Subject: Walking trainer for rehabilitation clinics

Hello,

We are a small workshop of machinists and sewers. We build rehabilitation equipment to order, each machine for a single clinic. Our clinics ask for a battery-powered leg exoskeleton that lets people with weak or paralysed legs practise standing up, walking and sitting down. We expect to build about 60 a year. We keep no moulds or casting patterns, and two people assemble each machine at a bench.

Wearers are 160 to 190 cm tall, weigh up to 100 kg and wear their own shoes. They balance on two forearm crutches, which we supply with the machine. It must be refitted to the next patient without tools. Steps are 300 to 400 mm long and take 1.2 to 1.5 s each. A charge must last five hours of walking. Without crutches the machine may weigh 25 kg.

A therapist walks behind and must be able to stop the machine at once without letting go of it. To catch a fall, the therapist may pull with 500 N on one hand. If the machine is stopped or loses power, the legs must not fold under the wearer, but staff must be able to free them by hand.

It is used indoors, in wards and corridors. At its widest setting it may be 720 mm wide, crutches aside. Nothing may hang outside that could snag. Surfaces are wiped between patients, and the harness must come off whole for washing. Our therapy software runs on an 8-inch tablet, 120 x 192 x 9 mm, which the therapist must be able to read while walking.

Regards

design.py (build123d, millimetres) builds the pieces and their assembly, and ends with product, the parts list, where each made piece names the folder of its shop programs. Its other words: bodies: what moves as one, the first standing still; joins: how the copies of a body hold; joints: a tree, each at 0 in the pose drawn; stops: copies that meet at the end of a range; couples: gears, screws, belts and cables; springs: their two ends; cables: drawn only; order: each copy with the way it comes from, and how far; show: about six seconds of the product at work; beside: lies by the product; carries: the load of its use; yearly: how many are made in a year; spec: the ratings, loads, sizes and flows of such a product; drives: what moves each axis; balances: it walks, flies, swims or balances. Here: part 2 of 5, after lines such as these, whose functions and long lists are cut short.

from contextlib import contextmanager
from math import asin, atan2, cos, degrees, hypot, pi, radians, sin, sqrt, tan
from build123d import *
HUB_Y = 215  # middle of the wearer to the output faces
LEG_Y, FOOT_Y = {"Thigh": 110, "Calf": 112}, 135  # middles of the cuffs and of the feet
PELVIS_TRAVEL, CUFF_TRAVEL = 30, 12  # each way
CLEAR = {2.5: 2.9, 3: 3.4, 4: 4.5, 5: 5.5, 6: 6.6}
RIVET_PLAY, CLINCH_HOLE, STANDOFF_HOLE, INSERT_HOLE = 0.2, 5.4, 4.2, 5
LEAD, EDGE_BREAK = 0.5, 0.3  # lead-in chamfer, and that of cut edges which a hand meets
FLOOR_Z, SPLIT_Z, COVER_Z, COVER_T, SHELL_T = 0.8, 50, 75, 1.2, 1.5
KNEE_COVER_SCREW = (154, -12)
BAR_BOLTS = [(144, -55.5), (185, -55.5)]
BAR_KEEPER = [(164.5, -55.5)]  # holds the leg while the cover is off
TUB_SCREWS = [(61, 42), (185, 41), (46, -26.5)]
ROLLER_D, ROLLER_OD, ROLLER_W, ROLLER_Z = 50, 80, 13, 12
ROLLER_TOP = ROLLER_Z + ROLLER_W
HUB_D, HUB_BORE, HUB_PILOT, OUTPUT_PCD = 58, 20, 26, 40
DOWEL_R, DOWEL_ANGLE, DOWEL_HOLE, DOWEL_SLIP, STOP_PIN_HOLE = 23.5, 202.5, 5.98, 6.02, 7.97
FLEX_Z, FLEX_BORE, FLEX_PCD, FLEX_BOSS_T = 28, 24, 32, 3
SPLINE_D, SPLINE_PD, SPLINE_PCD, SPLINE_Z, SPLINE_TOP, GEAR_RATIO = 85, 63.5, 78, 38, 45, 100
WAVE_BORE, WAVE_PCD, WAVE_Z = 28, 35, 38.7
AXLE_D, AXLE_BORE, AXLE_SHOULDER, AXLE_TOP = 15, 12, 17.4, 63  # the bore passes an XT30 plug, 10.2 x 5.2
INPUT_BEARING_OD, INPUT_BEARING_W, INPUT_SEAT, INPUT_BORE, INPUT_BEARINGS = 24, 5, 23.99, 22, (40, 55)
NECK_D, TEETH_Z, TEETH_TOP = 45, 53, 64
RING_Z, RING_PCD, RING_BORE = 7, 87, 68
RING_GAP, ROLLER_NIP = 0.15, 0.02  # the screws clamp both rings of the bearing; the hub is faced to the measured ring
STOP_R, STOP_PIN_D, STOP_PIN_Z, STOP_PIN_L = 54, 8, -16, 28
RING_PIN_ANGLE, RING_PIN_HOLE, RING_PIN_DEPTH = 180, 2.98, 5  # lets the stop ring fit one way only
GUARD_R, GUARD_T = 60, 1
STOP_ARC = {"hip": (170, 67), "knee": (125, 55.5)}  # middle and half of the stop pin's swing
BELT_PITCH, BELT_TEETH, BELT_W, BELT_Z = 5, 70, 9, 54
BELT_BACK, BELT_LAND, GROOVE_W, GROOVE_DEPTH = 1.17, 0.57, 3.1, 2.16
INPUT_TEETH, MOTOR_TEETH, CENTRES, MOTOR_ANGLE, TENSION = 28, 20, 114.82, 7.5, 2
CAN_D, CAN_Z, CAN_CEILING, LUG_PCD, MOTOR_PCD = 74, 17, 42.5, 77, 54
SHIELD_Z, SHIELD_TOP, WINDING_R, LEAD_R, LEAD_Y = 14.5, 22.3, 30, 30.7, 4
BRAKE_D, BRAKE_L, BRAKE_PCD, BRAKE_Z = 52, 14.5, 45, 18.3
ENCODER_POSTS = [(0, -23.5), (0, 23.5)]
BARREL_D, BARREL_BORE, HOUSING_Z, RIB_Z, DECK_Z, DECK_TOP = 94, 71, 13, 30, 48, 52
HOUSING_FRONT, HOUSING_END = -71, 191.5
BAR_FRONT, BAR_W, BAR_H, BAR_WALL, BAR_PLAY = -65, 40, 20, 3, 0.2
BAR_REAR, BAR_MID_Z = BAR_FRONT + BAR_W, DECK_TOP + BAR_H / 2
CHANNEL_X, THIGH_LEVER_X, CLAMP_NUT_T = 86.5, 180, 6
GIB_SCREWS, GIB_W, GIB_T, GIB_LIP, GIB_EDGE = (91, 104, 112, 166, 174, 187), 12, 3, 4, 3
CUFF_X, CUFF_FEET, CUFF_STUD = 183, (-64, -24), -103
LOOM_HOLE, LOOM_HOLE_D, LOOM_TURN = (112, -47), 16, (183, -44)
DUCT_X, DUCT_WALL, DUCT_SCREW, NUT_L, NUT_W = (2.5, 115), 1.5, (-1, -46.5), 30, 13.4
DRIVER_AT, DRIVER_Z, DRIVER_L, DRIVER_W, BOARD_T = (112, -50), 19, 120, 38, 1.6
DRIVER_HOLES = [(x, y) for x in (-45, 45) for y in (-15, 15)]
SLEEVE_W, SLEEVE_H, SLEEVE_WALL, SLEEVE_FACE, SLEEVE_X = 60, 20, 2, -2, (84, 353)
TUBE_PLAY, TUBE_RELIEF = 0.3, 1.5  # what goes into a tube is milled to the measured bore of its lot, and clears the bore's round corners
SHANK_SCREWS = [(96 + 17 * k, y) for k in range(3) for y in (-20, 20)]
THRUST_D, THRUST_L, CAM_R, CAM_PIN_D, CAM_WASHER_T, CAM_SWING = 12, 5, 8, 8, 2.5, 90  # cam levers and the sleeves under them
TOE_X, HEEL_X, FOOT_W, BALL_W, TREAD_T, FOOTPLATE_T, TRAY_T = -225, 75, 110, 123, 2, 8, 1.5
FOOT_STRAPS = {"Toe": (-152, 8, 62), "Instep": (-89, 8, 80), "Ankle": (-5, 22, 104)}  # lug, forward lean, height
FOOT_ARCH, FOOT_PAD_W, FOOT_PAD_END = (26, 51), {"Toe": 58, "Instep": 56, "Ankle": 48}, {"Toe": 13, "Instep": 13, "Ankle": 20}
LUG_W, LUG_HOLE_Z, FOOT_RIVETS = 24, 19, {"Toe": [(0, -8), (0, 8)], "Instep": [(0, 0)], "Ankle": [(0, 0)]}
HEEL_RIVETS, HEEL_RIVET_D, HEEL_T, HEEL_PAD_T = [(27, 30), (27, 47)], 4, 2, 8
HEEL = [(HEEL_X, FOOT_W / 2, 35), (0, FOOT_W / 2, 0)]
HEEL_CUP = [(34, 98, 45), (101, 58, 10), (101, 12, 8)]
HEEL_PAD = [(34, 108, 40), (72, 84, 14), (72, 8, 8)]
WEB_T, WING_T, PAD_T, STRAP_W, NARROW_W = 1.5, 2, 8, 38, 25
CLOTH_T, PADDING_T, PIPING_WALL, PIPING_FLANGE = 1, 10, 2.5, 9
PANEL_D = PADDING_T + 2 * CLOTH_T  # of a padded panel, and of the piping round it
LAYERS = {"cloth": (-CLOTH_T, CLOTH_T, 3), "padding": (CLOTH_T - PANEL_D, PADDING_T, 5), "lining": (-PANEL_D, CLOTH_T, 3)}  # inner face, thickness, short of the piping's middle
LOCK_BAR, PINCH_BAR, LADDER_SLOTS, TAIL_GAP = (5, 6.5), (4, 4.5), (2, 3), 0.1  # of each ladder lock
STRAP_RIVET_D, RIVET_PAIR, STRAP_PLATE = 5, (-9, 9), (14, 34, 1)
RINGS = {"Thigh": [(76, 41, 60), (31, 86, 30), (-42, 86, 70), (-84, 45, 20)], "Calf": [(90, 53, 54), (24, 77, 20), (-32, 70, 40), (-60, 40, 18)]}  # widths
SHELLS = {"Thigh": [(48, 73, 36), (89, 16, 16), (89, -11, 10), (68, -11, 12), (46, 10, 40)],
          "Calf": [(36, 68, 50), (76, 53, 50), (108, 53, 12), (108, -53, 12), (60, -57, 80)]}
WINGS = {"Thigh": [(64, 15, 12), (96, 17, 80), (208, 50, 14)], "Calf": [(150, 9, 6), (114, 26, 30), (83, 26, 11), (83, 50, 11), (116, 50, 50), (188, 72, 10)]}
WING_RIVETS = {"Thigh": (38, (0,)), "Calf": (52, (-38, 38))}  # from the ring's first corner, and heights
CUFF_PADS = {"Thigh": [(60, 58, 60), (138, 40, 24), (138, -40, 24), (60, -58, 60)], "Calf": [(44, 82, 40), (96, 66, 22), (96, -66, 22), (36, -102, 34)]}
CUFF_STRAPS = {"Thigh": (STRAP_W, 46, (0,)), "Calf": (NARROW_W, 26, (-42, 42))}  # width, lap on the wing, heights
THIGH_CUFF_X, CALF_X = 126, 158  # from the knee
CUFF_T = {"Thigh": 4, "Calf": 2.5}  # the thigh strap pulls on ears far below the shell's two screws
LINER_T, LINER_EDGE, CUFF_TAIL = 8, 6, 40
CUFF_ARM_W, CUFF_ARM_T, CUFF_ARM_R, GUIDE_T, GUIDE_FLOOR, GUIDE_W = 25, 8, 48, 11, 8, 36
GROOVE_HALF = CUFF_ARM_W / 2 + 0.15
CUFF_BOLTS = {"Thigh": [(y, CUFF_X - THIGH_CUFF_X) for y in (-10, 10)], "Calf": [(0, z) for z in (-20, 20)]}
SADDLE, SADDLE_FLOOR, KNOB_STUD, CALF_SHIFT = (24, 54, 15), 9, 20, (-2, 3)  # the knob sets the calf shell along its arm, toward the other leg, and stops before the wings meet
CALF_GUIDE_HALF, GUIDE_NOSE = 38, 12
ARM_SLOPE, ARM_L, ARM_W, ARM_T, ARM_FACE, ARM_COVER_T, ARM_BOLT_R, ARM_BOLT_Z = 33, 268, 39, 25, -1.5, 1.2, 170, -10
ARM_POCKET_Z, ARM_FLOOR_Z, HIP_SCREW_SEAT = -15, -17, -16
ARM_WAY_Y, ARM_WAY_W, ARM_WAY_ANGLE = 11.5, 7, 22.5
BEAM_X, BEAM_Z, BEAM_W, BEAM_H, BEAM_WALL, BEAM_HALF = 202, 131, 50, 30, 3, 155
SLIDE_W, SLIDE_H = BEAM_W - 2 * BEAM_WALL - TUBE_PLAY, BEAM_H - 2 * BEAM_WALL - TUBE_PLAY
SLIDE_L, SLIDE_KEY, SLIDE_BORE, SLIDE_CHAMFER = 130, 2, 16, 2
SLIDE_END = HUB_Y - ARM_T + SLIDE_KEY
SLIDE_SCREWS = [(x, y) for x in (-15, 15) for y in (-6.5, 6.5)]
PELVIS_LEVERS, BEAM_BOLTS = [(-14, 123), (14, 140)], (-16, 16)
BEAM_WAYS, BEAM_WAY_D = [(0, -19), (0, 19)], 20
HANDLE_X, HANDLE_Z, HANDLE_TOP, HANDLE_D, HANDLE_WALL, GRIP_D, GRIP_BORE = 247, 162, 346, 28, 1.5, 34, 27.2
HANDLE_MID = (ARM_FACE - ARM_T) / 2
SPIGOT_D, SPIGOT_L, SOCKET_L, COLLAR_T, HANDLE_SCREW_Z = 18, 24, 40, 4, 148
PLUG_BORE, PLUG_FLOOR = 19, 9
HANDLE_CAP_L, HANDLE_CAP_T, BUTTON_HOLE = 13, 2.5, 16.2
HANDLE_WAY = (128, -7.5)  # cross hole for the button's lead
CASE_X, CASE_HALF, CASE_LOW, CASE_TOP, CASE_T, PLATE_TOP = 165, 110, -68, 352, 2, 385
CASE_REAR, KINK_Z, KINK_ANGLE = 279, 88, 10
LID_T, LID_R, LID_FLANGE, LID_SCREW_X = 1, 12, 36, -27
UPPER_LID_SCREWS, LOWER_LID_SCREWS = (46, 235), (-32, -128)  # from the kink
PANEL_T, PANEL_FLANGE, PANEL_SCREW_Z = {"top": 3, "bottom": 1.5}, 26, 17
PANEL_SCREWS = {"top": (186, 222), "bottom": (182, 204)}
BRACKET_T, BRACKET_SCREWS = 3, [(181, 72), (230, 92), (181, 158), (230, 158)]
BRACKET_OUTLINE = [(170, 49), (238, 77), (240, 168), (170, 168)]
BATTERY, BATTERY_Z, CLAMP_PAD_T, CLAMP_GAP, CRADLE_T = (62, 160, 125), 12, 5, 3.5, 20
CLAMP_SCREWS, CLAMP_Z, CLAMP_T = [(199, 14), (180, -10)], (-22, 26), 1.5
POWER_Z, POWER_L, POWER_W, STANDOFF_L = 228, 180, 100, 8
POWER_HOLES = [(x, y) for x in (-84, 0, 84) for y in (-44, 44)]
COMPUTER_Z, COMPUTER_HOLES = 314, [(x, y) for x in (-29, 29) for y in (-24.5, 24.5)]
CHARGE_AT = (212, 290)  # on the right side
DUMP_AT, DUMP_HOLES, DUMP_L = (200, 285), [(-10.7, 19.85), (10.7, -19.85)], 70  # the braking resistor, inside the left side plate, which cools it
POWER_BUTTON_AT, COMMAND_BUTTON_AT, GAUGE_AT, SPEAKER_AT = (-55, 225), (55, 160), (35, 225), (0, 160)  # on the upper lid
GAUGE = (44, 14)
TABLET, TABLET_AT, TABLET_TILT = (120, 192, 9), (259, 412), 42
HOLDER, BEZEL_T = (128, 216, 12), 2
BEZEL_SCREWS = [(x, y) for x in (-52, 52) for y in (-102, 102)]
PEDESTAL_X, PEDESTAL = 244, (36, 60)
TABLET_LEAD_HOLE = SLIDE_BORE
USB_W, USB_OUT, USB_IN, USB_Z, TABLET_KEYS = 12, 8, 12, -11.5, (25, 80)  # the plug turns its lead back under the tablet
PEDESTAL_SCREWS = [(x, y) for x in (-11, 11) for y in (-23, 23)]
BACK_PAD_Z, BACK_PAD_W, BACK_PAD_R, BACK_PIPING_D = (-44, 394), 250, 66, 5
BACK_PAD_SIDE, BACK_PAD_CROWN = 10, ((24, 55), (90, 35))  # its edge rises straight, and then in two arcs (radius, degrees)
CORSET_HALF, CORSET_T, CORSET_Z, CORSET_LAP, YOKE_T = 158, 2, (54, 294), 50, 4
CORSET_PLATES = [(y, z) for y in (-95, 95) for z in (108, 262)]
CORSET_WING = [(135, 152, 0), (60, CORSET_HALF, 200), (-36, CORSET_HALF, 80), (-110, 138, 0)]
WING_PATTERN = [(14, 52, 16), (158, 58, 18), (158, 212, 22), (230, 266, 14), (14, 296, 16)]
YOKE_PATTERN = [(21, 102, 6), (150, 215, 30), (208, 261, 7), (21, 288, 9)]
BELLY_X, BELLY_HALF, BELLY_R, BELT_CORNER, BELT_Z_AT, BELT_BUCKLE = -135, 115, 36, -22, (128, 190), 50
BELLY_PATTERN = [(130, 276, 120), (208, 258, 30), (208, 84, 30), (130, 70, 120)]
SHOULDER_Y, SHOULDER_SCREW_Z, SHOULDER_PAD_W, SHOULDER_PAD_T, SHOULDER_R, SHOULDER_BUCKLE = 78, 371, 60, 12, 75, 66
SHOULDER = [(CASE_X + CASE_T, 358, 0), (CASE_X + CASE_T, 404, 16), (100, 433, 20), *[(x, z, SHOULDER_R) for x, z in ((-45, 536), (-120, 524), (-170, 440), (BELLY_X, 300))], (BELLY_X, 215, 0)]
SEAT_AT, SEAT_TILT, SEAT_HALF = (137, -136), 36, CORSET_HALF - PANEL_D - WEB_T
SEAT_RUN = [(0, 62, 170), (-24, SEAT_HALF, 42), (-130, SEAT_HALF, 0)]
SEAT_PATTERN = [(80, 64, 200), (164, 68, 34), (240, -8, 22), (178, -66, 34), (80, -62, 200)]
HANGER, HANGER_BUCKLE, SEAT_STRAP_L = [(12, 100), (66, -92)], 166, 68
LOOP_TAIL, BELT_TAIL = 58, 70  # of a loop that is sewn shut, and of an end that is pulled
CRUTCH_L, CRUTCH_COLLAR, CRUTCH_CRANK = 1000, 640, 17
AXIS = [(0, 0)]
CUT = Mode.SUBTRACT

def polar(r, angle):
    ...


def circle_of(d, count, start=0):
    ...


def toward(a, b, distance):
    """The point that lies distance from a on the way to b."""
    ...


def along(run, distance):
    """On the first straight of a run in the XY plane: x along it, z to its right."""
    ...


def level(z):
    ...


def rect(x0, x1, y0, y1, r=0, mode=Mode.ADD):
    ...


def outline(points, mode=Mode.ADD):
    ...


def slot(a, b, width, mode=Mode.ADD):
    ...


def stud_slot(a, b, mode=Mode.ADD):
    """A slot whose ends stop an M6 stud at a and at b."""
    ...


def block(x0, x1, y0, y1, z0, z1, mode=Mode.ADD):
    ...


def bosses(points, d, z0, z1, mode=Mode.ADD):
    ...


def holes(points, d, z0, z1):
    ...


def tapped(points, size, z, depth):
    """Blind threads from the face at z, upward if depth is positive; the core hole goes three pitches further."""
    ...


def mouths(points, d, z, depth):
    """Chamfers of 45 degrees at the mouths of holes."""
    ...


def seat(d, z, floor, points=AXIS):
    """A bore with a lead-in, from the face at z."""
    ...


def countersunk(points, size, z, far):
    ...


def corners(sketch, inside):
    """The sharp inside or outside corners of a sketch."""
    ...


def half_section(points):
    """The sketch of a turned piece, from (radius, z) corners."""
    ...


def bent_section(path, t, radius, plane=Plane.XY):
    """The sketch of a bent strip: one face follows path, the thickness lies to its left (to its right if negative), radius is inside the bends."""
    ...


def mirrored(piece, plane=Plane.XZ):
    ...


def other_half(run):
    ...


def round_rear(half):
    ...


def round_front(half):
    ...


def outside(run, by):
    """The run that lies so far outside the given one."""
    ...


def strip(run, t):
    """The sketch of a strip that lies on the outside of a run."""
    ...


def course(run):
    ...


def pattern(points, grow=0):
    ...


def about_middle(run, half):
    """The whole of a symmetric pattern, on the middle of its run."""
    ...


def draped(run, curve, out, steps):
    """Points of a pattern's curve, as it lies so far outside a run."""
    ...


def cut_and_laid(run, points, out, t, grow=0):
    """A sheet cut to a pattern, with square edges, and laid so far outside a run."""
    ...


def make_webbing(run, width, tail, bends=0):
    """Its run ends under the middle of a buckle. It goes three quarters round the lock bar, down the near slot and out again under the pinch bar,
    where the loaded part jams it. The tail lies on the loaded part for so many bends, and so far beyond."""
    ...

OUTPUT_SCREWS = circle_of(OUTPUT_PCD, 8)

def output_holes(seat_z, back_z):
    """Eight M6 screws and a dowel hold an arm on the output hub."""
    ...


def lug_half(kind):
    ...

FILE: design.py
def make_heel_band():
    """A cup that rises behind the heel."""
    run = round_rear(HEEL)
    plain = cut_and_laid(run, about_middle(run, HEEL_CUP), 0, HEEL_T)
    with BuildPart() as band:
        add(plain)
        with Locations(Plane.XZ):
            holes(HEEL_RIVETS, HEEL_RIVET_D + RIVET_PLAY, -FOOT_W, FOOT_W)
    return band.part


def make_heel_pad():
    run = round_rear(HEEL)
    return cut_and_laid(run, about_middle(run, HEEL_PAD), -HEEL_PAD_T, HEEL_PAD_T)


def foot_run(kind):
    """One half of a foot strap; x runs down from its rivets."""
    half, top = lug_half(kind), -FOOT_STRAPS[kind][2]
    return [(13, half, 0), (-FOOT_ARCH[0], half, 50), (top, FOOT_ARCH[1], 16), (top, 0, 0)]


def make_foot_strap(kind):
    plain = make_webbing(foot_run(kind), STRAP_W, 34, bends=1)
    with BuildPart() as strap:
        add(plain)
        fillet(strap.edges().filter_by(Axis.Y).group_by(Axis.X)[-1], 14)
        with Locations(Plane.XZ):
            holes(FOOT_RIVETS[kind], STRAP_RIVET_D + RIVET_PLAY, -BALL_W, 0)
    return strap.part


def make_foot_pad(kind):
    """Lies over the shoe from lug to lug. It is bonded to one half of its strap, and the other slides on it."""
    run, half = round_front(foot_run(kind)[:-1]), FOOT_PAD_W[kind] / 2
    end = course(run).length / 2 - run[0][0] - FOOT_PAD_END[kind]
    return cut_and_laid(run, about_middle(run, [(end, half, 16), (end, -half, 16)]), -PAD_T, PAD_T)


# ======== Cuffs
def rivet_place(kind):
    """On the ear of a shell: y up, z outward."""
    return along(RINGS[kind], WING_RIVETS[kind][0])


def wing_rivets(kind):
    return [(0, z) for z in WING_RIVETS[kind][1]]


def make_cuff_shell(kind):
    run, rear, t = round_rear(RINGS[kind][:3]), RINGS[kind][0][0], CUFF_T[kind]
    plain = cut_and_laid(run, about_middle(run, SHELLS[kind]), -t, t)
    with BuildPart() as shell:
        add(plain)
        with Locations(*[Rot(turn, 0, 0) * rivet_place(kind) for turn in (0, 180)]):
            holes(wing_rivets(kind), STRAP_RIVET_D + RIVET_PLAY, -t, 0)
        with Locations(Plane.YZ):
            holes(CUFF_BOLTS[kind], CLEAR[5], rear - t, rear)
            if kind == "Calf":  # room for the tip of the knob's stud
                holes(AXIS, CLEAR[6], rear - t, rear)
    return shell.part


def make_cuff_liner(kind):
    run, rear, t = round_rear(RINGS[kind][:3]), RINGS[kind][0][0], CUFF_T[kind]
    plain = cut_and_laid(run, about_middle(run, SHELLS[kind]), -t - LINER_T, LINER_T, LINER_EDGE)
    with BuildPart() as liner:
        add(plain)
        with BuildSketch(Plane.YZ.offset(rear)):  # a key reaches the shell's screws here
            if kind == "Thigh":
                slot(*CUFF_BOLTS[kind], 10)
            else:
                with Locations(*CUFF_BOLTS[kind]):
                    Circle(5.5)
        extrude(amount=-t - LINER_T, mode=CUT)
    return liner.part


def make_cuff_wing(kind):
    ring = RINGS[kind]
    plain = cut_and_laid([(ring[0][0], 0, 0)] + ring, round_front(WINGS[kind]), 0, WING_T)
    with BuildPart() as wing:
        add(plain)
        with Locations(rivet_place(kind)):
            holes(wing_rivets(kind), STRAP_RIVET_D + RIVET_PLAY, 0, WING_T)
    return wing.part


def cuff_run(kind):
    """One half of a cuff's strap, from its lap on the wing to the buckle."""
    _, side, flank, front = RINGS[kind]
    return outside([(*toward(flank, side, CUFF_STRAPS[kind][1]), 0), flank, front, (front[0], 0, 0)], WING_T)


def make_cuff_strap(kind):
    return make_webbing(cuff_run(kind), CUFF_STRAPS[kind][0], CUFF_TAIL, bends=1)


def make_cuff_pad(kind):
    """The thigh or shin pad. It is bonded to one wing, and the other slides on it."""
    run = round_front(RINGS[kind][1:])
    return cut_and_laid(run, about_middle(run, CUFF_PADS[kind]), -PAD_T, PAD_T)


def make_calf_saddle():
    """Screwed to the back of the shell; the knob clamps the arm in its groove."""
    with BuildPart() as saddle:
        with BuildSketch():
            RectangleRounded(*SADDLE[:2], 4)
        extrude(amount=SADDLE[2])
        block(-SADDLE[0], SADDLE[0], -GROOVE_HALF, GROOVE_HALF, SADDLE_FLOOR, SADDLE[2], CUT)
        holes(CUFF_BOLTS["Calf"], 5, 0, SADDLE[2])
        holes(AXIS, 6, 0, SADDLE_FLOOR)
    return saddle.part


def cuff_arm_place(kind):
    """Where the arm's clamp stud stands, and how far its inner faces lie beside and behind the leg's axis."""
    rear = RINGS[kind][0][0]
    if kind == "Thigh":
        return CUFF_STUD, HUB_Y - LEG_Y[kind] - GUIDE_FLOOR - CUFF_ARM_T, rear
    return 0, HUB_Y - LEG_Y[kind] + SLEEVE_FACE + GUIDE_FLOOR, rear + SADDLE_FLOOR


def make_cuff_arm(kind):
    stud, side, rear = cuff_arm_place(kind)
    front = stud - CUFF_TRAVEL - (GUIDE_NOSE if kind == "Thigh" else CALF_GUIDE_HALF)
    tip = CUFF_BOLTS[kind][0][0] - 10 if kind == "Thigh" else -CALF_SHIFT[1] - SADDLE[0] / 2
    with BuildPart() as arm:
        extrude(bent_section([(front, side), (rear, side), (rear, tip)], CUFF_ARM_T, CUFF_ARM_R), CUFF_ARM_W / 2, both=True)
        fillet(arm.edges().filter_by(Axis.Z).group_by(Axis.X)[0] + arm.edges().filter_by(Axis.Z).group_by(Axis.Y)[0], 3)
        with BuildSketch(Plane.XZ.offset(-side)):
            stud_slot((stud - CUFF_TRAVEL, 0), (stud + CUFF_TRAVEL, 0))
        extrude(amount=-CUFF_ARM_T, mode=CUT)
        with BuildSketch(Plane.YZ.offset(rear)):
            if kind == "Thigh":
                with Locations(*[(y, 0) for y, _ in CUFF_BOLTS[kind]]):
                    Circle(CLEAR[5] / 2)
            else:
                stud_slot(*[(-shift, 0) for shift in CALF_SHIFT])
        extrude(amount=CUFF_ARM_T, mode=CUT)
    return arm.part


def make_calf_guide():
    """Held by the six screws below the knee; the calf arm slides in its groove."""
    with BuildPart() as guide:
        with BuildSketch() as plate:
            rect(SHANK_SCREWS[0][0] - 9, CALF_X, 2 - SLEEVE_W / 2, SLEEVE_W / 2 - 2)
            rect(CALF_X - GUIDE_W / 2, CALF_X + GUIDE_W / 2, -CALF_GUIDE_HALF, CALF_GUIDE_HALF)
            fillet(corners(plate, inside=True), 6.5)
            fillet(corners(plate, inside=False), 3)
        extrude(amount=GUIDE_T)
        block(0, CALF_X - GUIDE_W / 2, -SLEEVE_W, SLEEVE_W, 4, GUIDE_T, CUT)
        block(CALF_X - GROOVE_HALF, CALF_X + GROOVE_HALF, -SLEEVE_W, SLEEVE_W, GUIDE_FLOOR, GUIDE_T, CUT)
        holes(SHANK_SCREWS, CLEAR[5], 0, GUIDE_T)
        holes([(CALF_X, 0)], 6, 0, GUIDE_T)
    return guide.part


def make_thigh_cuff_guide():
    """Its two feet pass through the inner cover to the knee housing; the lever stands on its outer face, ahead of the drive."""
    feet = [(0, y) for y in CUFF_FEET]
    with BuildPart() as guide:
        with BuildSketch():
            rect(-GUIDE_W / 2, GUIDE_W / 2, CUFF_STUD - GUIDE_NOSE, CUFF_FEET[1] + 9, 4)
        extrude(amount=-GUIDE_T)
        block(-GROOVE_HALF, GROOVE_HALF, 2 * CUFF_STUD, 0, -GUIDE_T, -GUIDE_FLOOR, CUT)
        bosses(feet, 10, 0, HOUSING_Z)
        countersunk(feet, 5, -GUIDE_FLOOR, HOUSING_Z)
        holes([(0, CUFF_STUD)], CLEAR[6], -GUIDE_T, 0)
    return guide.part


# ======== Pelvis
def make_pelvis_arm(hand=1):
    """Rises from the hip to the pelvis slide and the handle; x runs to the rear, y up, z outward."""
    ways = [(0, 0), (ARM_WAY_Y / tan(radians(ARM_WAY_ANGLE)), ARM_WAY_Y), (STOP_R + 30, ARM_WAY_Y)]
    with BuildPart() as arm:
        with BuildSketch(level(-ARM_T)) as plate:
            Circle(HUB_D / 2)
            with Locations(Rot(0, 0, ARM_SLOPE)):
                rect(0, ARM_L, -ARM_W / 2, ARM_W / 2)
            rect(BEAM_X - 26, HANDLE_X + 15, BEAM_Z - 16, BEAM_Z + 16)
            rect(BEAM_X + 12, HANDLE_X + 15, BEAM_Z, HANDLE_Z)
            rect(0, ARM_L, HANDLE_Z, ARM_L, mode=CUT)
            fillet(corners(plate, inside=True), 6.5)
            fillet(corners(plate, inside=False), 3)
        extrude(amount=ARM_T + ARM_FACE)
        bosses(AXIS, HUB_D, ARM_FACE, 0)
        with BuildSketch(level(ARM_POCKET_Z)):  # way of the loom
            with Locations((BEAM_X, BEAM_Z)):
                RectangleRounded(41.5, 24.5, 5.5)
            with Locations(Rot(0, 0, ARM_SLOPE)):
                slot(*ways[:2], ARM_WAY_W)
                slot(*ways[1:], ARM_WAY_W)
                slot((ARM_BOLT_R - 30, 0), (hypot(BEAM_X, BEAM_Z), 0), 16)
        extrude(amount=-ARM_POCKET_Z, mode=CUT)
        with BuildSketch(level(ARM_FLOOR_Z)):  # lightening pockets
            with Locations(Rot(0, 0, ARM_SLOPE)):
                rect(STOP_R + 10, ARM_BOLT_R - 6, 3.5 - ARM_W / 2, ARM_W / 2 - 3.5, 6.5)
                rect(ARM_BOLT_R + 6, ARM_BOLT_R + 38, 3.5 - ARM_W / 2, ARM_W / 2 - 3.5, 6.5)
                rect(HUB_D / 2 + 2, STOP_R - 9, 3.5 - ARM_W / 2, ARM_W / 2 - 3.5, 6.5)
        extrude(amount=-ARM_FLOOR_Z, mode=CUT)
        with BuildSketch(level(-ARM_T)):  # the slide's end is keyed in here
            with Locations((BEAM_X, BEAM_Z)):
                RectangleRounded(SLIDE_W + 0.1, SLIDE_H + 0.1, 3.3)
        extrude(amount=SLIDE_KEY, mode=CUT)
        seat(HUB_PILOT, 0, ARM_POCKET_Z)
        with Locations((BEAM_X, BEAM_Z)):
            holes(AXIS, SLIDE_BORE, -ARM_T, 0)
            holes(SLIDE_SCREWS, CLEAR[6], -ARM_T, 0)
        with Locations(Rot(0, 0, ARM_SLOPE)):
            output_holes(HIP_SCREW_SEAT, -ARM_T)
            seat(STOP_PIN_HOLE, ARM_FACE, -ARM_T, [(STOP_R, 0)])
            with Locations(Plane.XZ):
                holes([(ARM_BOLT_R, ARM_BOLT_Z)], 5, -ARM_W / 2, ARM_W / 2)
        with Locations(Plane.XZ):
            seat(SPIGOT_D, -HANDLE_Z, SPIGOT_L + 2 - HANDLE_Z, [(HANDLE_X, HANDLE_MID)])
            holes([(HANDLE_X, HANDLE_MID)], SPIGOT_D - 0.3, -HANDLE_Z, SOCKET_L - HANDLE_Z)
        holes([(HANDLE_X, HANDLE_SCREW_Z)], CLEAR[5], HANDLE_MID, 0)
        with Locations(Plane.YZ):
            holes([HANDLE_WAY], 6.8, BEAM_X + 12, HANDLE_X + 15)
            holes([HANDLE_WAY], 8, HANDLE_X + 8, HANDLE_X + 15)
    return arm.part if hand > 0 else mirrored(arm.part)


def make_arm_cover():
    half, low = ARM_W / 2, -17
    with BuildPart() as cover:
        with BuildSketch(level(ARM_FACE)) as plate:
            rect(0, ARM_L, -half - ARM_COVER_T, half + ARM_COVER_T)
            Circle(GUARD_R + 0.6, mode=CUT)
            fillet(corners(plate, inside=False), 1.5)
            for side in (-1, 1):  # bend reliefs
                rect(ARM_BOLT_R - 17, ARM_BOLT_R + 17, side * (half - 3), side * ARM_W, mode=CUT)
        extrude(amount=ARM_COVER_T)
        extrude(bent_section([(-half, low), (-half, ARM_FACE), (half, ARM_FACE), (half, low)], ARM_COVER_T, ARM_COVER_T, Plane.YZ.offset(ARM_BOLT_R)), 15, both=True)
        fillet(cover.edges().filter_by(Axis.Y).group_by(Axis.Z)[0], 3)
        with Locations(Plane.XZ):
            holes([(ARM_BOLT_R, ARM_BOLT_Z)], CLEAR[5], -ARM_W, ARM_W)
    return cover.part


def make_pelvis_slide():
    """Slides in the beam to set the width; y runs outward from the wearer's middle"""
    with BuildPart() as slide:
        with BuildSketch(Plane.XZ.offset(-SLIDE_END)) as section:
            Rectangle(SLIDE_W, SLIDE_H)
            chamfer(section.vertices(), SLIDE_CHAMFER)
            Circle(SLIDE_BORE / 2, mode=CUT)
        extrude(amount=SLIDE_L)
        with BuildSketch():
            for x, y in PELVIS_LEVERS:
                stud_slot((x, y - PELVIS_TRAVEL), (x, y + PELVIS_TRAVEL))
        extrude(amount=SLIDE_H, both=True, mode=CUT)
        with Locations(Plane.XZ):
            tapped(SLIDE_SCREWS, 6, -SLIDE_END, 14)
    return slide.part


def make_pelvis_beam():
    studs = [(x, side * y) for x, y in PELVIS_LEVERS for side in (-1, 1)]
    with BuildPart() as beam:
        with BuildSketch(Plane.XZ):
            RectangleRounded(BEAM_W, BEAM_H, BEAM_WALL)
            Rectangle(BEAM_W - 2 * BEAM_WALL, BEAM_H - 2 * BEAM_WALL, mode=CUT)
        extrude(amount=BEAM_HALF, both=True)
        chamfer(beam.faces().filter_by(Axis.Y).edges(), EDGE_BREAK)
        holes(studs, CLEAR[6], 0, BEAM_H)
        holes(studs, THRUST_D + 0.5, -BEAM_H, 0)
        holes(BEAM_WAYS, BEAM_WAY_D, 0, BEAM_H)  # each side's loom rises through a hole of its own, and the tube stays closed against twist
        with Locations(Plane.YZ):
            holes([(y, 0) for y in BEAM_BOLTS], CLEAR[6], -BEAM_W, 0)
    return beam.part


HANDLE_BORE = HANDLE_D - 2 * HANDLE_WALL
HANDLE_TUBE_L = HANDLE_TOP - HANDLE_CAP_T - HANDLE_Z - COLLAR_T
HANDLE_FOOT_SECTION = [(3.5, -SPIGOT_L), (SPIGOT_D / 2 - LEAD, -SPIGOT_L), (SPIGOT_D / 2 - 0.02, LEAD - SPIGOT_L), (SPIGOT_D / 2 - 0.02, 0), (HANDLE_D / 2, 0),
                       (HANDLE_D / 2, COLLAR_T), (HANDLE_BORE / 2 - 0.08, COLLAR_T), (HANDLE_BORE / 2 - 0.08, 33), (HANDLE_BORE / 2 - 1, 34),
                       (PLUG_BORE / 2, 34), (PLUG_BORE / 2, PLUG_FLOOR), (3.5, PLUG_FLOOR)]
HANDLE_CAP_SECTION = [(BUTTON_HOLE / 2, 0), (GRIP_D / 2 - 1.5, 0), (GRIP_D / 2, -1.5), (GRIP_D / 2, -HANDLE_CAP_L), (HANDLE_D / 2 + LEAD, -HANDLE_CAP_L),
                      (HANDLE_D / 2 + 0.08, LEAD - HANDLE_CAP_L), (HANDLE_D / 2 + 0.08, -HANDLE_CAP_T), (BUTTON_HOLE / 2, -HANDLE_CAP_T)]


def make_handle_foot():
    with BuildPart() as foot:
        revolve(half_section(HANDLE_FOOT_SECTION), Axis.Z)
        with Locations(Plane.YZ):
            holes([(0, HANDLE_SCREW_Z - HANDLE_Z)], 5, 0, SPIGOT_D)
    return foot.part


def make_tube(d, bore, length):
    with BuildPart() as tube:
        with BuildSketch():
            Circle(d / 2)
            Circle(bore / 2, mode=CUT)
        extrude(amount=length)
    return tube.part


def make_handle_tube():
    return make_tube(HANDLE_D, HANDLE_BORE, HANDLE_TUBE_L)


def make_handle_cap():
    with BuildPart() as cap:
        revolve(half_section(HANDLE_CAP_SECTION), Axis.Z)
    return cap.part


def make_handle_grip():
    length = HANDLE_TOP - HANDLE_CAP_L - HANDLE_Z - 1
    ribs = [(GRIP_D / 2 - deep, z + rise) for z in range(12, length - 8, 12) for deep, rise in ((0, -1.5), (0.8, 0), (0, 1.5))]
    with BuildPart() as grip:
        revolve(half_section([(GRIP_BORE / 2, 0), (GRIP_D / 2, 0), *ribs, (GRIP_D / 2, length), (GRIP_BORE / 2, length)]), Axis.Z)
    return grip.part


# ======== Back unit
UPPER_LID = Pos(CASE_REAR, 0, KINK_Z)
LOWER_LID = UPPER_LID * Rot(0, KINK_ANGLE, 0)
LOWER_LID_L = (KINK_Z - CASE_LOW) / cos(radians(KINK_ANGLE)) + 2
LID_SCREWS = [((lid * Pos(LID_SCREW_X, 0, z)).position.X, (lid * Pos(LID_SCREW_X, 0, z)).position.Z)
              for lid, row in ((UPPER_LID, UPPER_LID_SCREWS), (LOWER_LID, LOWER_LID_SCREWS)) for z in row]
PANEL_SPOTS = {"top": [(x, CASE_TOP - PANEL_SCREW_Z) for x in PANEL_SCREWS["top"]], "bottom": [(x, CASE_LOW + PANEL_SCREW_Z) for x in PANEL_SCREWS["bottom"]]}
BOTTOM_REAR = CASE_REAR - (KINK_Z - CASE_LOW) * tan(radians(KINK_ANGLE))
BEAM_AXIS_Z = BEAM_Z - TUBE_PLAY / 2  # the levers press the slides against the beam's top wall
SHOULDER_SCREWS = [(side * SHOULDER_Y + y, SHOULDER_SCREW_Z) for side in (-1, 1) for y in RIVET_PAIR]
DUMP_SCREWS = [(DUMP_AT[0] - x, DUMP_AT[1] + z) for x, z in DUMP_HOLES]
CORSET_SCREWS = [(y, z + up) for y, z in CORSET_PLATES for up in RIVET_PAIR]
STANDOFFS = [(y, POWER_Z + z) for y, z in POWER_HOLES] + [(y, COMPUTER_Z + z) for y, z in COMPUTER_HOLES]


def beam_window():
    with Locations((BEAM_X, BEAM_AXIS_Z)):
        RectangleRounded(BEAM_W + 0.3, BEAM_H + 0.3, BEAM_WALL, mode=CUT)


def make_back_frame():
    edge = LID_R + LID_T + 1
    with BuildPart() as frame:
        extrude(bent_section([(CASE_REAR, CASE_HALF), (CASE_X, CASE_HALF), (CASE_X, -CASE_HALF), (CASE_REAR, -CASE_HALF)], CASE_T, CASE_T, level(CASE_LOW)), PLATE_TOP - CASE_LOW)
        with BuildSketch(Plane.XZ):  # the side plates
            outline([(CASE_X, CASE_LOW), (BOTTOM_REAR - edge, CASE_LOW), (CASE_REAR - edge, KINK_Z), (CASE_REAR - edge, CASE_TOP), (CASE_X + 50, CASE_TOP),
                     (CASE_X + 14, PLATE_TOP - 16), (CASE_X + 10, PLATE_TOP), (CASE_X, PLATE_TOP)])
            beam_window()
        extrude(amount=CASE_HALF, both=True, mode=Mode.INTERSECT)
        with BuildSketch(Plane.YZ.offset(CASE_X)):  # lightening window, which the battery shuts
            with Locations((0, BATTERY_Z)):
                RectangleRounded(BATTERY[1] - 24, BATTERY[2] - 24, 12)
        extrude(amount=CASE_T, mode=CUT)
        with Locations(Plane.XZ):
            holes(LID_SCREWS + BRACKET_SCREWS, CLINCH_HOLE, -CASE_HALF, CASE_HALF)
            holes(PANEL_SPOTS["top"] + PANEL_SPOTS["bottom"] + CLAMP_SCREWS, CLEAR[4], -CASE_HALF, CASE_HALF)
            holes([CHARGE_AT], BUTTON_HOLE, -CASE_HALF, 0)  # WS16 socket
            holes(DUMP_SCREWS, CLEAR[3], 0, CASE_HALF)
        with Locations(Plane.YZ):
            holes(STANDOFFS, STANDOFF_HOLE, CASE_X, CASE_X + CASE_T)
            holes(CORSET_SCREWS + SHOULDER_SCREWS, CLINCH_HOLE, CASE_X, CASE_X + CASE_T)
            holes([(y, BEAM_AXIS_Z) for y in BEAM_BOLTS], CLEAR[6], CASE_X, CASE_X + CASE_T)
    return frame.part


def make_beam_bracket():
    with BuildPart() as bracket:
        with BuildSketch() as plate:
            outline(BRACKET_OUTLINE)
            fillet(plate.vertices(), 4)
            beam_window()
        extrude(amount=BRACKET_T / 2, both=True)
        holes(BRACKET_SCREWS, CLEAR[4], -BRACKET_T, BRACKET_T)
    return bracket.part


def make_back_lid(upper):
    """A shallow channel over the side plates; the two lids meet in a mitre at z = 0."""
    way, length = (1, CASE_TOP - KINK_Z) if upper else (-1, LOWER_LID_L)
    half, mitre = CASE_HALF + LID_T, tan(radians(KINK_ANGLE / 2))
    with BuildPart() as lid:
        extrude(bent_section([(-LID_FLANGE, -half), (0, -half), (0, half), (-LID_FLANGE, half)], LID_T, LID_R), way * length)
        with BuildSketch(Plane.XZ):
            outline([(0, 0), (0, way * 0.4), (-LID_FLANGE, way * (0.4 + LID_FLANGE * mitre)), (-LID_FLANGE, 0)])
        extrude(amount=half, both=True, mode=CUT)
        fillet(lid.edges().filter_by(Axis.Y).group_by(Axis.X)[0], 1.5)
        with Locations(Plane.XZ):
            holes([(LID_SCREW_X, z) for z in (UPPER_LID_SCREWS if upper else LOWER_LID_SCREWS)], CLEAR[4], -half, half)
        with BuildSketch(Plane.YZ):
            if upper:  # power and command buttons, charge gauge and loudspeaker
                with Locations(POWER_BUTTON_AT, COMMAND_BUTTON_AT):
                    Circle(BUTTON_HOLE / 2)
                with Locations(GAUGE_AT):
                    Rectangle(GAUGE[0] + 0.4, GAUGE[1] + 0.4)
                with Locations(SPEAKER_AT):
                    with Locations(*AXIS, *circle_of(13, 6), *circle_of(26, 12)):
                        Circle(2.2)
            with Locations((0, way * 60)):  # vents
                with GridLocations(60, 10, 2, 4):
                    SlotOverall(46, 3.5)
        extrude(amount=-LID_T, mode=CUT)
    return lid.part

def make_end_panel(end):
    """Closes the case at the top or the bottom; z = 0 is its outer face and the flanges point down."""
    half, front = CASE_HALF - CASE_T, CASE_X + CASE_T + 0.5
    rear = (CASE_REAR if end == "top" else BOTTOM_REAR) - LID_T - 0.6
    first, last, t = front + 4, PANEL_SCREWS[end][1] + 9, PANEL_T[end]
    with BuildPart() as panel:
        with BuildSketch() as plate:
            rect(last + t + 0.5, rear, 0.4 - half, half - 0.4)
            fillet(plate.vertices().group_by(Axis.X)[-1], LID_R - 2)
            rect(front, last + t + 0.5, 2 * t + 2 - half, half - 2 * t - 2)
        extrude(amount=-t)
        extrude(bent_section([(half, -PANEL_FLANGE), (half, 0), (-half, 0), (-half, -PANEL_FLANGE)], t, t, Plane.YZ.offset(first)), last - first)
        with Locations(Plane.XZ):
            holes([(x, -PANEL_SCREW_Z) for x in PANEL_SCREWS[end]], CLINCH_HOLE, -half, half)
        if end == "top":
            with Locations((PEDESTAL_X, 0)):
                holes(PEDESTAL_SCREWS, CLEAR[4], -t, 0)
                holes(AXIS, TABLET_LEAD_HOLE, -t, 0)
    return panel.part


def make_battery_clamp():
    half, rear = CASE_HALF - CASE_T, CASE_X + CASE_T + BATTERY[0] + CLAMP_GAP + CLAMP_T
    with BuildPart() as clamp:
        extrude(bent_section([(CASE_X + 6, -half), (rear, -half), (rear, half), (CASE_X + 6, half)], CLAMP_T, CLAMP_T, level(CLAMP_Z[0])), CLAMP_Z[1] - CLAMP_Z[0])
        with Locations(Plane.XZ):
            holes(CLAMP_SCREWS, CLINCH_HOLE, -half, half)
    return clamp.part


def make_battery_cradle():
    with BuildPart() as cradle:
        with BuildSketch():
            rect(-BATTERY[1] / 2 - 16, BATTERY[1] / 2 + 16, CASE_LOW + PANEL_T["bottom"] - BATTERY_Z, BATTERY[2] / 2 + 16, 6)
            Rectangle(*BATTERY[1:], mode=CUT)
        extrude(amount=CRADLE_T)
    return cradle.part


def make_flat_pad(length, width, t, r=0.5):
    with BuildPart() as pad:
        with BuildSketch():
            RectangleRounded(length, width, r)
        extrude(amount=t)
    return pad.part


def make_battery_pad():
    return make_flat_pad(BATTERY[1] - 20, CLAMP_Z[1] - CLAMP_Z[0] - 8, CLAMP_PAD_T, 4)


TABLET_FACE = Pos(TABLET_AT[0], 0, TABLET_AT[1]) * Rot(0, TABLET_TILT, 0) * Pos(0, 0, -BEZEL_T)


def make_tablet_holder():
    """A tray on a hollow pedestal; z = 0 is the tray's rim."""
    foot = TABLET_FACE.inverse() * Pos(PEDESTAL_X, 0, CASE_TOP)
    with BuildPart() as holder:
        with BuildSketch(Plane(foot)):
            RectangleRounded(*PEDESTAL, 7)
        extrude(amount=80)
        split(bisect_by=level(-HOLDER[2]), keep=Keep.BOTTOM)
        with BuildSketch(level(-HOLDER[2])):
            RectangleRounded(76, 84, 12)
        extrude(amount=-7)
        with BuildSketch():
            RectangleRounded(*HOLDER[:2], 9)
        extrude(amount=-HOLDER[2])
        block(-USB_W / 2 - 3, USB_W / 2 + 3, 0, HOLDER[1] / 2, USB_Z - 4.5, -HOLDER[2])
        with BuildSketch():
            RectangleRounded(TABLET[0] + 0.5, TABLET[1] + 0.5, 8)
        extrude(amount=-TABLET[2], mode=CUT)
        with BuildSketch():
            RectangleRounded(68, 76, 8)
        extrude(amount=-HOLDER[2] - 4, mode=CUT)
        block(-USB_W / 2 - 0.3, USB_W / 2 + 0.3, TABLET[1] / 2 - USB_IN - 0.3, TABLET[1] / 2 + USB_OUT + 0.3, USB_Z - 2.2, 0, CUT)  # room for the plug
        block(-2.5, 2.5, 0, TABLET[1] / 2, USB_Z - 2.2, 0, CUT)
        block(-HOLDER[0], 4 - TABLET[0] / 2, *TABLET_KEYS, -HOLDER[2], 0, CUT)  # a finger reaches the power and volume keys
        holes(BEZEL_SCREWS, INSERT_HOLE, -9, 0)
        with Locations(foot):
            holes(AXIS, 26, 0, 70)  # way of the charging lead
            holes(PEDESTAL_SCREWS, INSERT_HOLE, 0, 9)
    return holder.part


def make_tablet_bezel():
    with BuildPart() as bezel:
        with BuildSketch():
            RectangleRounded(*HOLDER[:2], 9)
            RectangleRounded(TABLET[0] - 10, TABLET[1] - 16, 3, mode=CUT)
        extrude(amount=BEZEL_T)
        holes(BEZEL_SCREWS, CLEAR[4], 0, BEZEL_T)
    return bezel.part


# ======== Harness
WING_INSIDE = outside(CORSET_WING, -PANEL_D)
BELT_Y = CORSET_HALF - PANEL_D - 2 * WEB_T - TAIL_GAP
FLANK = [(BELT_CORNER, BELT_Y, 20), (BELLY_X, BELLY_HALF, BELLY_R)]
BELT_RUN = [(BELT_CORNER + 62, BELT_Y, 0), FLANK[0], (*toward(*FLANK, BELT_BUCKLE), 0)]
TAB_RUN = other_half([BELT_RUN[-1], FLANK[1], (BELLY_X, 12, 0)])
ANCHOR_RUN = SHOULDER[:3] + [(*toward(*SHOULDER[2:4], SHOULDER_BUCKLE), 0)]
SHOULDER_RUN = other_half(ANCHOR_RUN[-1:] + SHOULDER[3:])
SEAT = Pos(SEAT_AT[0], 0, SEAT_AT[1]) * Rot(0, SEAT_TILT, 0)
PADDED = {"wing": (CORSET_WING, WING_PATTERN),
          "front": (round_front(FLANK), about_middle(round_front(FLANK), BELLY_PATTERN)),
          "seat": (round_rear(SEAT_RUN), about_middle(round_rear(SEAT_RUN), SEAT_PATTERN))}
BACK_PAD_L = BACK_PAD_Z[1] - BACK_PAD_Z[0]


def back_pad_outline(grow):
    with BuildSketch() as plan:
        RectangleRounded(BACK_PAD_L + 2 * grow, BACK_PAD_W + 2 * grow, BACK_PAD_R + grow)
    return plan.face()


def back_pad_crown(grow):
    """The cushion's rounded edge: x outward from its outline, y forward from its back."""
    (r1, turn1), (r2, turn2) = BACK_PAD_CROWN
    with BuildLine() as crown:
        first = JernArc((grow, BACK_PAD_SIDE), (0, 1), r1 + grow, turn1)
        JernArc(first @ 1, first % 1, r2 + grow, turn2)
    return crown.wire()


def make_back_pad(grow=0):
    """The cushion's foam; z runs forward from its back."""
    plan, crown = back_pad_outline(0), back_pad_crown(grow)
    top = crown @ 1
    middle = back_pad_outline(top.X)
    with BuildSketch(Plane.XZ.shift_origin((BACK_PAD_L / 2, 0, 0))) as section:
        with BuildLine():
            add(crown)
            Polyline(top, (top.X, 0), (grow, 0), crown @ 0)
        make_face()
    with BuildPart() as pad:
        sweep(section.sketch, plan.outer_wire())
        extrude(middle, top.Y)
    return pad.part


def make_back_pad_cover():
    whole, foam = make_back_pad(CLOTH_T), make_back_pad()
    with BuildPart() as cover:
        add(whole)
        add(foam, mode=CUT)
    return cover.part


def make_back_pad_backing():
    plan = back_pad_outline(CLOTH_T)
    with BuildPart() as backing:
        extrude(plan, -CLOTH_T)
    return backing.part


def make_back_pad_piping():
    out = CLOTH_T + BACK_PIPING_D / 2 - 0.2
    seam = back_pad_outline(out)
    with BuildPart() as cord:
        with BuildSketch(Plane.XZ):
            with Locations((BACK_PAD_L / 2 + out, BACK_PIPING_D / 2 - CLOTH_T)):
                Circle(BACK_PIPING_D / 2)
        sweep(path=seam.outer_wire())
    return cord.part


def make_corset():
    """The back of the corset. It is screwed to the frame behind the cushion, and a padded wing is sewn to each of its ends."""
    a, b = WING_INSIDE[:2]
    run = round_rear([(CASE_X, a[1] + (b[1] - a[1]) * (CASE_X - a[0]) / (b[0] - a[0]), 10), (*toward(a, b, CORSET_LAP), 0)])
    section = strip(outside(run, -CORSET_T), CORSET_T)
    with BuildPart() as corset:
        extrude(Pos(0, 0, CORSET_Z[0]) * section, CORSET_Z[1] - CORSET_Z[0])
        with Locations(Plane.YZ):
            holes(CORSET_SCREWS, CLEAR[4], CASE_X - CORSET_T, CASE_X)
            holes([(y, BEAM_AXIS_Z) for y in BEAM_BOLTS], 12, CASE_X - CORSET_T, CASE_X)
    return corset.part


def make_strap_plate():
    """Clamps cloth or webbing across its width"""
    plain = make_flat_pad(*STRAP_PLATE, 4)
    with BuildPart() as plate:
        add(plain)
        holes([(0, y) for y in RIVET_PAIR], CLEAR[4], 0, STRAP_PLATE[2])
    return plate.part


def make_panel_layer(panel, layer, hand=1):
    """Outer cloth, foam or lining of a padded panel. The seam allowances, which are turned in along the piping, are left out"""
    out, t, short = LAYERS[layer]
    sheet = cut_and_laid(*PADDED[panel], out, t, -short)
    return sheet if hand > 0 else mirrored(sheet)


def make_piping(panel, hand=1):
    """Cut to length; cloth and lining are sewn to its two flanges all round a panel. Its butt joint is left out"""
    run, points = PADDED[panel]
    seam, span = pattern(points), 8
    count = span * round(seam.length / 48)
    way, face = [draped(run, seam, out, count)[:-1] for out in (-PANEL_D / 2, 0)]
    rings = [Plane(origin=at, z_dir=after - before, x_dir=(out - at).cross(after - before))
             for before, at, after, out in zip(way[-1:] + way, way, way[1:] + way[:1], face)]
    with BuildPart() as cord:
        for k in range(0, count, span):
            with BuildSketch(*(rings + rings[:1])[k:k + span + 1]):
                Circle(PANEL_D / 2)
                for side in (-1, 1):
                    rect(0, PIPING_FLANGE, side * PADDING_T / 2, side * (PADDING_T / 2 - CLOTH_T))
                Circle(PANEL_D / 2 - PIPING_WALL, mode=CUT)
            loft()
    return cord.part if hand > 0 else mirrored(cord.part)


def make_corset_yoke(hand=1):
    """Quilted over the upper half of a wing, with a seam that slants down to the rear."""
    yoke = cut_and_laid(CORSET_WING, YOKE_PATTERN, 0, YOKE_T)
    return yoke if hand > 0 else mirrored(yoke)


def make_corset_belt():
    """Doubled through its buckle, and sewn to the wing through both layers."""
    return make_webbing(BELT_RUN, STRAP_W, BELT_RUN[0][0] - BELT_CORNER, bends=1)


def make_belt_tab():
    """Sewn to the front panel; its tail is pulled forward to tighten the corset."""
    return make_webbing(TAB_RUN, STRAP_W, BELT_TAIL, bends=1)


def make_shoulder_anchor():
    plain = make_webbing(ANCHOR_RUN, STRAP_W, LOOP_TAIL / 2, bends=1)
    with BuildPart() as anchor:
        add(plain)
        with Locations(Plane.YZ):
            holes([(z, y - SHOULDER_Y) for y, z in SHOULDER_SCREWS[2:]], CLEAR[4], CASE_X, CASE_X + 10)
    return anchor.part


def make_shoulder_strap():
    return make_webbing(SHOULDER_RUN, STRAP_W, BELT_TAIL / 2, bends=1)


def make_shoulder_pad():
    path = [toward(*SHOULDER[2:4], 4), *[corner[:2] for corner in SHOULDER[3:6]], toward(*SHOULDER[5:7], 110)]
    with BuildPart() as pad:
        extrude(bent_section(path, SHOULDER_PAD_T, SHOULDER_R - SHOULDER_PAD_T), SHOULDER_PAD_W / 2, both=True)
        fillet(pad.edges().filter_by(lambda e: abs(e.length - SHOULDER_PAD_T) < 0.01), 18)
    return pad.part


def make_seat_hanger():
    return make_webbing([(HANGER_BUCKLE, 0, 0), (0, 0, 0)], STRAP_W, LOOP_TAIL)


def make_seat_strap():
    """Sewn to the seat band, and drawn through the hanger's buckle to set its height."""
    return make_webbing([(SEAT_STRAP_L, 0, 0), (0, 0, 0)], STRAP_W, BELT_TAIL)


# ======== Crutches, as sold. z runs up the shaft from the fork, the grip points to -x.
def make_crutch_head():
    crank = Plane(Rot(0, CRUTCH_CRANK, 0))
    with BuildPart() as cuff:
        with BuildSketch(crank.offset(120)):
            slot((-40, 0), (-110, 0), 92)
            slot((-40, 0), (-110, 0), 84, CUT)
        extrude(amount=140)
        with BuildSketch(Plane(Rot(0, CRUTCH_CRANK, 0) * Rot(90, 0, 0))):
            outline([(10, 128), (-12, 134), (-76, 186), (-48, 249), (10, 246)])
            with Locations((-52, 214)):
                Circle(36)
                Circle(17, mode=CUT)
        extrude(amount=50, both=True, mode=Mode.INTERSECT)
    with BuildPart() as head:
        bosses(AXIS, 30, -85, 12)
        for z, deep, wide in ((-6, 13, 13), (120, 11, 13), (242, 6, 14)):  # forearm stem
            with BuildSketch(crank.offset(z)):
                with Locations((0 if z < 0 else 6, 0)):
                    Ellipse(deep, wide + 0.5)
        loft()
        add(cuff.part)
        with Locations(Rot(0, -80, 0)):  # hand grip
            bosses(AXIS, 26, 0, 30)
            bosses(AXIS, 32, 24, 122)
            bosses(AXIS, 38, 122, 130)
        holes(AXIS, 22, -85, -20)
    return head.part


def make_crutch_tube():
    with BuildPart() as tube:
        bosses(AXIS, 22, -CRUTCH_COLLAR, -20)
        holes(AXIS, 19, -CRUTCH_COLLAR, -20)
        with Locations(Plane.YZ):  # length holes
            holes([(0, 45 + 25 * k - CRUTCH_COLLAR) for k in range(6)], 6, 0, 12)
    return tube.part


def make_crutch_tip():
    with BuildPart() as tip:
        revolve(half_section([(0, 0), (20, 0), (20, 16), (14, 30), (13, 48), (9.5, 48), (9.5, 14), (0, 14)]), Axis.Z)
        fillet(tip.edges().group_by(Axis.Z)[0], 6)
    return tip.part


def make_crutch_remote():
    """Run and mode buttons under the right thumb, clipped round the end of the grip; a radio remote as sold for handlebars"""
    with BuildPart() as remote:
        bosses(AXIS, 37, 0, 14)
        block(10, 28, -15, 15, 0, 14)
        with Locations(Plane.YZ):
            bosses([(-7, 7), (7, 7)], 10, 28, 30)
        holes(AXIS, 31.92, 0, 14)
        block(-20, 0, -15.4, 15.4, 0, 14, CUT)
    return remote.part


# ======== Inside of a drive
SPLINE_SCREWS = circle_of(SPLINE_PCD, 12, 15)
RING_SCREWS = circle_of(RING_PCD, 8, 22.5)
FLEX_SCREWS = circle_of(FLEX_PCD, 8, 22.5)
WAVE_SCREWS = circle_of(WAVE_PCD, 4)
MOTOR_SCREWS = circle_of(MOTOR_PCD, 3)
MOTOR_LUGS = circle_of(LUG_PCD, 4, 45)
STATOR_SLOTS = circle_of(2 * WINDING_R, 18)
BRAKE_SCREWS = circle_of(BRAKE_PCD, 3)
DRIVER_SCREWS = [(DRIVER_AT[0] + x, DRIVER_AT[1] + y) for x, y in DRIVER_HOLES]
GIB_SPOTS = [(x, y) for x in GIB_SCREWS for y in (BAR_FRONT - GIB_EDGE, BAR_REAR + GIB_EDGE)]
DECK = [polar(BARREL_D / 2, 246), (45, HOUSING_FRONT), (HOUSING_END, HOUSING_FRONT), (HOUSING_END, BARREL_D / 2), (0, BARREL_D / 2)]
BOARD_BAY = [(34, -38), (14, -52), (46, -67), (54, -67), (62, -61), (72, -61), (80, -67), (130, -67), (137, -49.5), (188.5, -49.5), (188.5, -38)]
MOTOR_BAY = [(56, -32), (176, -32), (176, -17), (187.5, -11), (187.5, 30), (179, 36), (179, 60), (67, 60), (67, 37), (33, 37), (48, 12), (48, -10), (56, -20)]


def make_drive_housing(hand=1):
    rail = DECK_TOP + BAR_H
    with BuildPart() as housing:
        with BuildSketch(level(DECK_Z)):
            Circle(BARREL_D / 2)
            outline(DECK)
        extrude(amount=DECK_TOP - DECK_Z)
        with BuildSketch(level(RIB_Z)) as ribs:
            Circle(BARREL_D / 2)
            outline(DECK)
            outline(BOARD_BAY, CUT)
            outline(MOTOR_BAY, CUT)
            fillet(corners(ribs, inside=True), 5.5)
        extrude(amount=DECK_Z - RIB_Z)
        with BuildSketch(level(HOUSING_Z)) as barrel:
            Circle(BARREL_D / 2)
            slot((0, 0), TUB_SCREWS[2], 8)
            fillet(corners(barrel, inside=True), 5.5)
        extrude(amount=RIB_Z - HOUSING_Z)
        bosses(TUB_SCREWS[:2], 8, HOUSING_Z, RIB_Z)
        bosses([(CUFF_X, y) for y in CUFF_FEET], 11, HOUSING_Z, RIB_Z)
        bosses(DRIVER_SCREWS, 5.8, DRIVER_Z, RIB_Z)
        with BuildSketch(level(DECK_TOP)) as channel:  # walls of the thigh slide
            rect(CHANNEL_X, HOUSING_END, HOUSING_FRONT, BAR_FRONT)
            rect(CHANNEL_X, HOUSING_END, BAR_REAR, BAR_REAR + 2 * GIB_EDGE)
            slot((KNEE_COVER_SCREW[0], BAR_REAR + 5), KNEE_COVER_SCREW, 9)
            fillet(corners(channel, inside=True), 5.5)
        extrude(amount=BAR_H)
        bosses([KNEE_COVER_SCREW], 9, rail, COVER_Z)
        holes(AXIS, BARREL_BORE, HOUSING_Z, DECK_TOP)
        seat(ROLLER_OD, HOUSING_Z, ROLLER_TOP)
        seat(SPLINE_D, DECK_TOP, SPLINE_Z)
        with BuildSketch(level(DECK_Z)):  # the motor slides in these slots to tension the belt
            with Locations(Rot(0, 0, MOTOR_ANGLE) * Pos(CENTRES, 0, 0)):
                SlotCenterToCenter(2 * TENSION, 26)
                with Locations(*MOTOR_SCREWS):
                    SlotCenterToCenter(2 * TENSION, CLEAR[5])
                with Locations(*ENCODER_POSTS):
                    SlotCenterToCenter(2 * TENSION, 7.5)
            rect(154, 183, -3, 29, 6)  # way of the encoder's lead
            rect(53, 74, -13, 32, 6)  # lightening windows
            rect(40, 82, -57, -42, 6)
        extrude(amount=DECK_TOP - DECK_Z, mode=CUT)
        holes([LOOM_HOLE], LOOM_HOLE_D, DECK_Z, DECK_TOP)
        seat(RING_PIN_HOLE, HOUSING_Z, HOUSING_Z + RING_PIN_DEPTH, [polar(RING_PCD / 2, RING_PIN_ANGLE)])
        tapped([DUCT_SCREW], 3, DECK_TOP, -7.5)
        with Locations(Rot(0, 0, STOP_ARC["hip"][0])):
            tapped(RING_SCREWS, 3, HOUSING_Z, 7)
        tapped(TUB_SCREWS, 3, HOUSING_Z, 9)
        tapped(DRIVER_SCREWS, 3, DRIVER_Z, 6)
        tapped([(CUFF_X, y) for y in CUFF_FEET], 5, HOUSING_Z, 11)
        tapped(SPLINE_SCREWS, 3, SPLINE_Z, -7)
        tapped(GIB_SPOTS, 3, rail, -10)
        tapped(BAR_BOLTS + BAR_KEEPER, 6, DECK_TOP, -16)
        tapped([KNEE_COVER_SCREW], 5, COVER_Z, -9)
        with Locations(Plane.XZ):
            holes([(THIGH_LEVER_X, BAR_MID_Z)], CLEAR[6], -BAR_FRONT, -HOUSING_FRONT)
    return housing.part if hand > 0 else mirrored(housing.part)


HUB_SECTION = [(HUB_BORE / 2 + 1, -3), (HUB_PILOT / 2 - LEAD, -3), (HUB_PILOT / 2 - 0.02, LEAD - 3), (HUB_PILOT / 2 - 0.02, 0), (HUB_D / 2 - LEAD, 0), (HUB_D / 2, 1.5),
               (HUB_D / 2, ROLLER_Z + ROLLER_NIP), (ROLLER_D / 2, ROLLER_Z + ROLLER_NIP), (ROLLER_D / 2, ROLLER_TOP - LEAD), (ROLLER_D / 2 - LEAD, ROLLER_TOP),
               (HUB_BORE / 2 + LEAD, ROLLER_TOP), (HUB_BORE / 2, ROLLER_TOP - LEAD), (HUB_BORE / 2, -2)]


def make_output_hub():
    with BuildPart() as hub:
        revolve(half_section(HUB_SECTION), Axis.Z)
        tapped(OUTPUT_SCREWS, 6, 0, 11)
        tapped(FLEX_SCREWS, 5, ROLLER_TOP, -11.5)
        seat(DOWEL_HOLE, 0, 8, [polar(DOWEL_R, DOWEL_ANGLE)])
    return hub.part


AXLE_GROOVE = (14.3, INPUT_BEARINGS[1] + INPUT_BEARING_W, 1.1)  # DIN 471: diameter, start, width
AXLE_SECTION = [(AXLE_BORE / 2, ROLLER_TOP - 3), (HUB_BORE / 2 - LEAD, ROLLER_TOP - 3), (HUB_BORE / 2 - 0.01, ROLLER_TOP - 3 + LEAD), (HUB_BORE / 2 - 0.01, ROLLER_TOP),
                (HUB_D / 2, ROLLER_TOP), (HUB_D / 2, FLEX_Z), (FLEX_BORE / 2 - 0.01, FLEX_Z), (FLEX_BORE / 2 - 0.01, FLEX_Z + 2), (FLEX_BORE / 2 - LEAD, FLEX_Z + 2.5),
                (AXLE_SHOULDER / 2, FLEX_Z + 2.5), (AXLE_SHOULDER / 2, INPUT_BEARINGS[0]), (AXLE_D / 2, INPUT_BEARINGS[0]), (AXLE_D / 2, AXLE_TOP - LEAD), (AXLE_D / 2 - 0.3, AXLE_TOP), (AXLE_BORE / 2, AXLE_TOP)]


def circlip_groove(d, z, width):
    revolve(half_section([(d / 2, z), (d, z), (d, z + width), (d / 2, z + width)]), Axis.Z, mode=CUT)


def make_hollow_axle():
    """Clamps the bearing's inner ring, centres the flexspline, carries the input pulley and guards the loom."""
    with BuildPart() as axle:
        revolve(half_section(AXLE_SECTION), Axis.Z)
        circlip_groove(*AXLE_GROOVE)
        holes(FLEX_SCREWS, CLEAR[5], ROLLER_TOP, FLEX_Z)
        mouths(AXIS, AXLE_BORE, AXLE_TOP, -LEAD)
        mouths(AXIS, AXLE_BORE, AXLE_SECTION[0][1], LEAD)
    return axle.part


def tip_radius(teeth):
    return teeth * BELT_PITCH / (2 * pi) - BELT_LAND


def pulley_grooves(teeth, z):
    """Grooves for an HTD 5M belt, with round bottoms and straight flanks"""
    with BuildSketch(level(z)) as grooves:
        with PolarLocations(tip_radius(teeth) - GROOVE_DEPTH + GROOVE_W / 2 + 0.5, teeth):
            SlotCenterToCenter(1, GROOVE_W)
    return grooves.sketch


INPUT_SECTION = [(INPUT_BEARING_OD / 2 + 0.3, INPUT_BEARINGS[0]), (WAVE_BORE / 2 - 0.3, INPUT_BEARINGS[0]), (WAVE_BORE / 2 - 0.01, INPUT_BEARINGS[0] + LEAD),
                 (WAVE_BORE / 2 - 0.01, SPLINE_TOP), (NECK_D / 2, SPLINE_TOP), (NECK_D / 2, TEETH_Z - 1.5), (tip_radius(INPUT_TEETH), TEETH_Z),
                 (tip_radius(INPUT_TEETH), TEETH_TOP), (INPUT_BEARING_OD / 2 + LEAD, TEETH_TOP), (INPUT_SEAT / 2, TEETH_TOP - LEAD),
                 (INPUT_SEAT / 2, INPUT_BEARINGS[1]), (INPUT_BORE / 2, INPUT_BEARINGS[1]), (INPUT_BORE / 2, SPLINE_TOP), (INPUT_SEAT / 2, SPLINE_TOP),
                 (INPUT_SEAT / 2, INPUT_BEARINGS[0] + LEAD)]


def make_input_pulley():
    with BuildPart() as pulley:
        revolve(half_section(INPUT_SECTION), Axis.Z)
        extrude(pulley_grooves(INPUT_TEETH, TEETH_Z), TEETH_TOP - TEETH_Z, mode=CUT)
        tapped(WAVE_SCREWS, 3, SPLINE_TOP, 6.5)
    return pulley.part
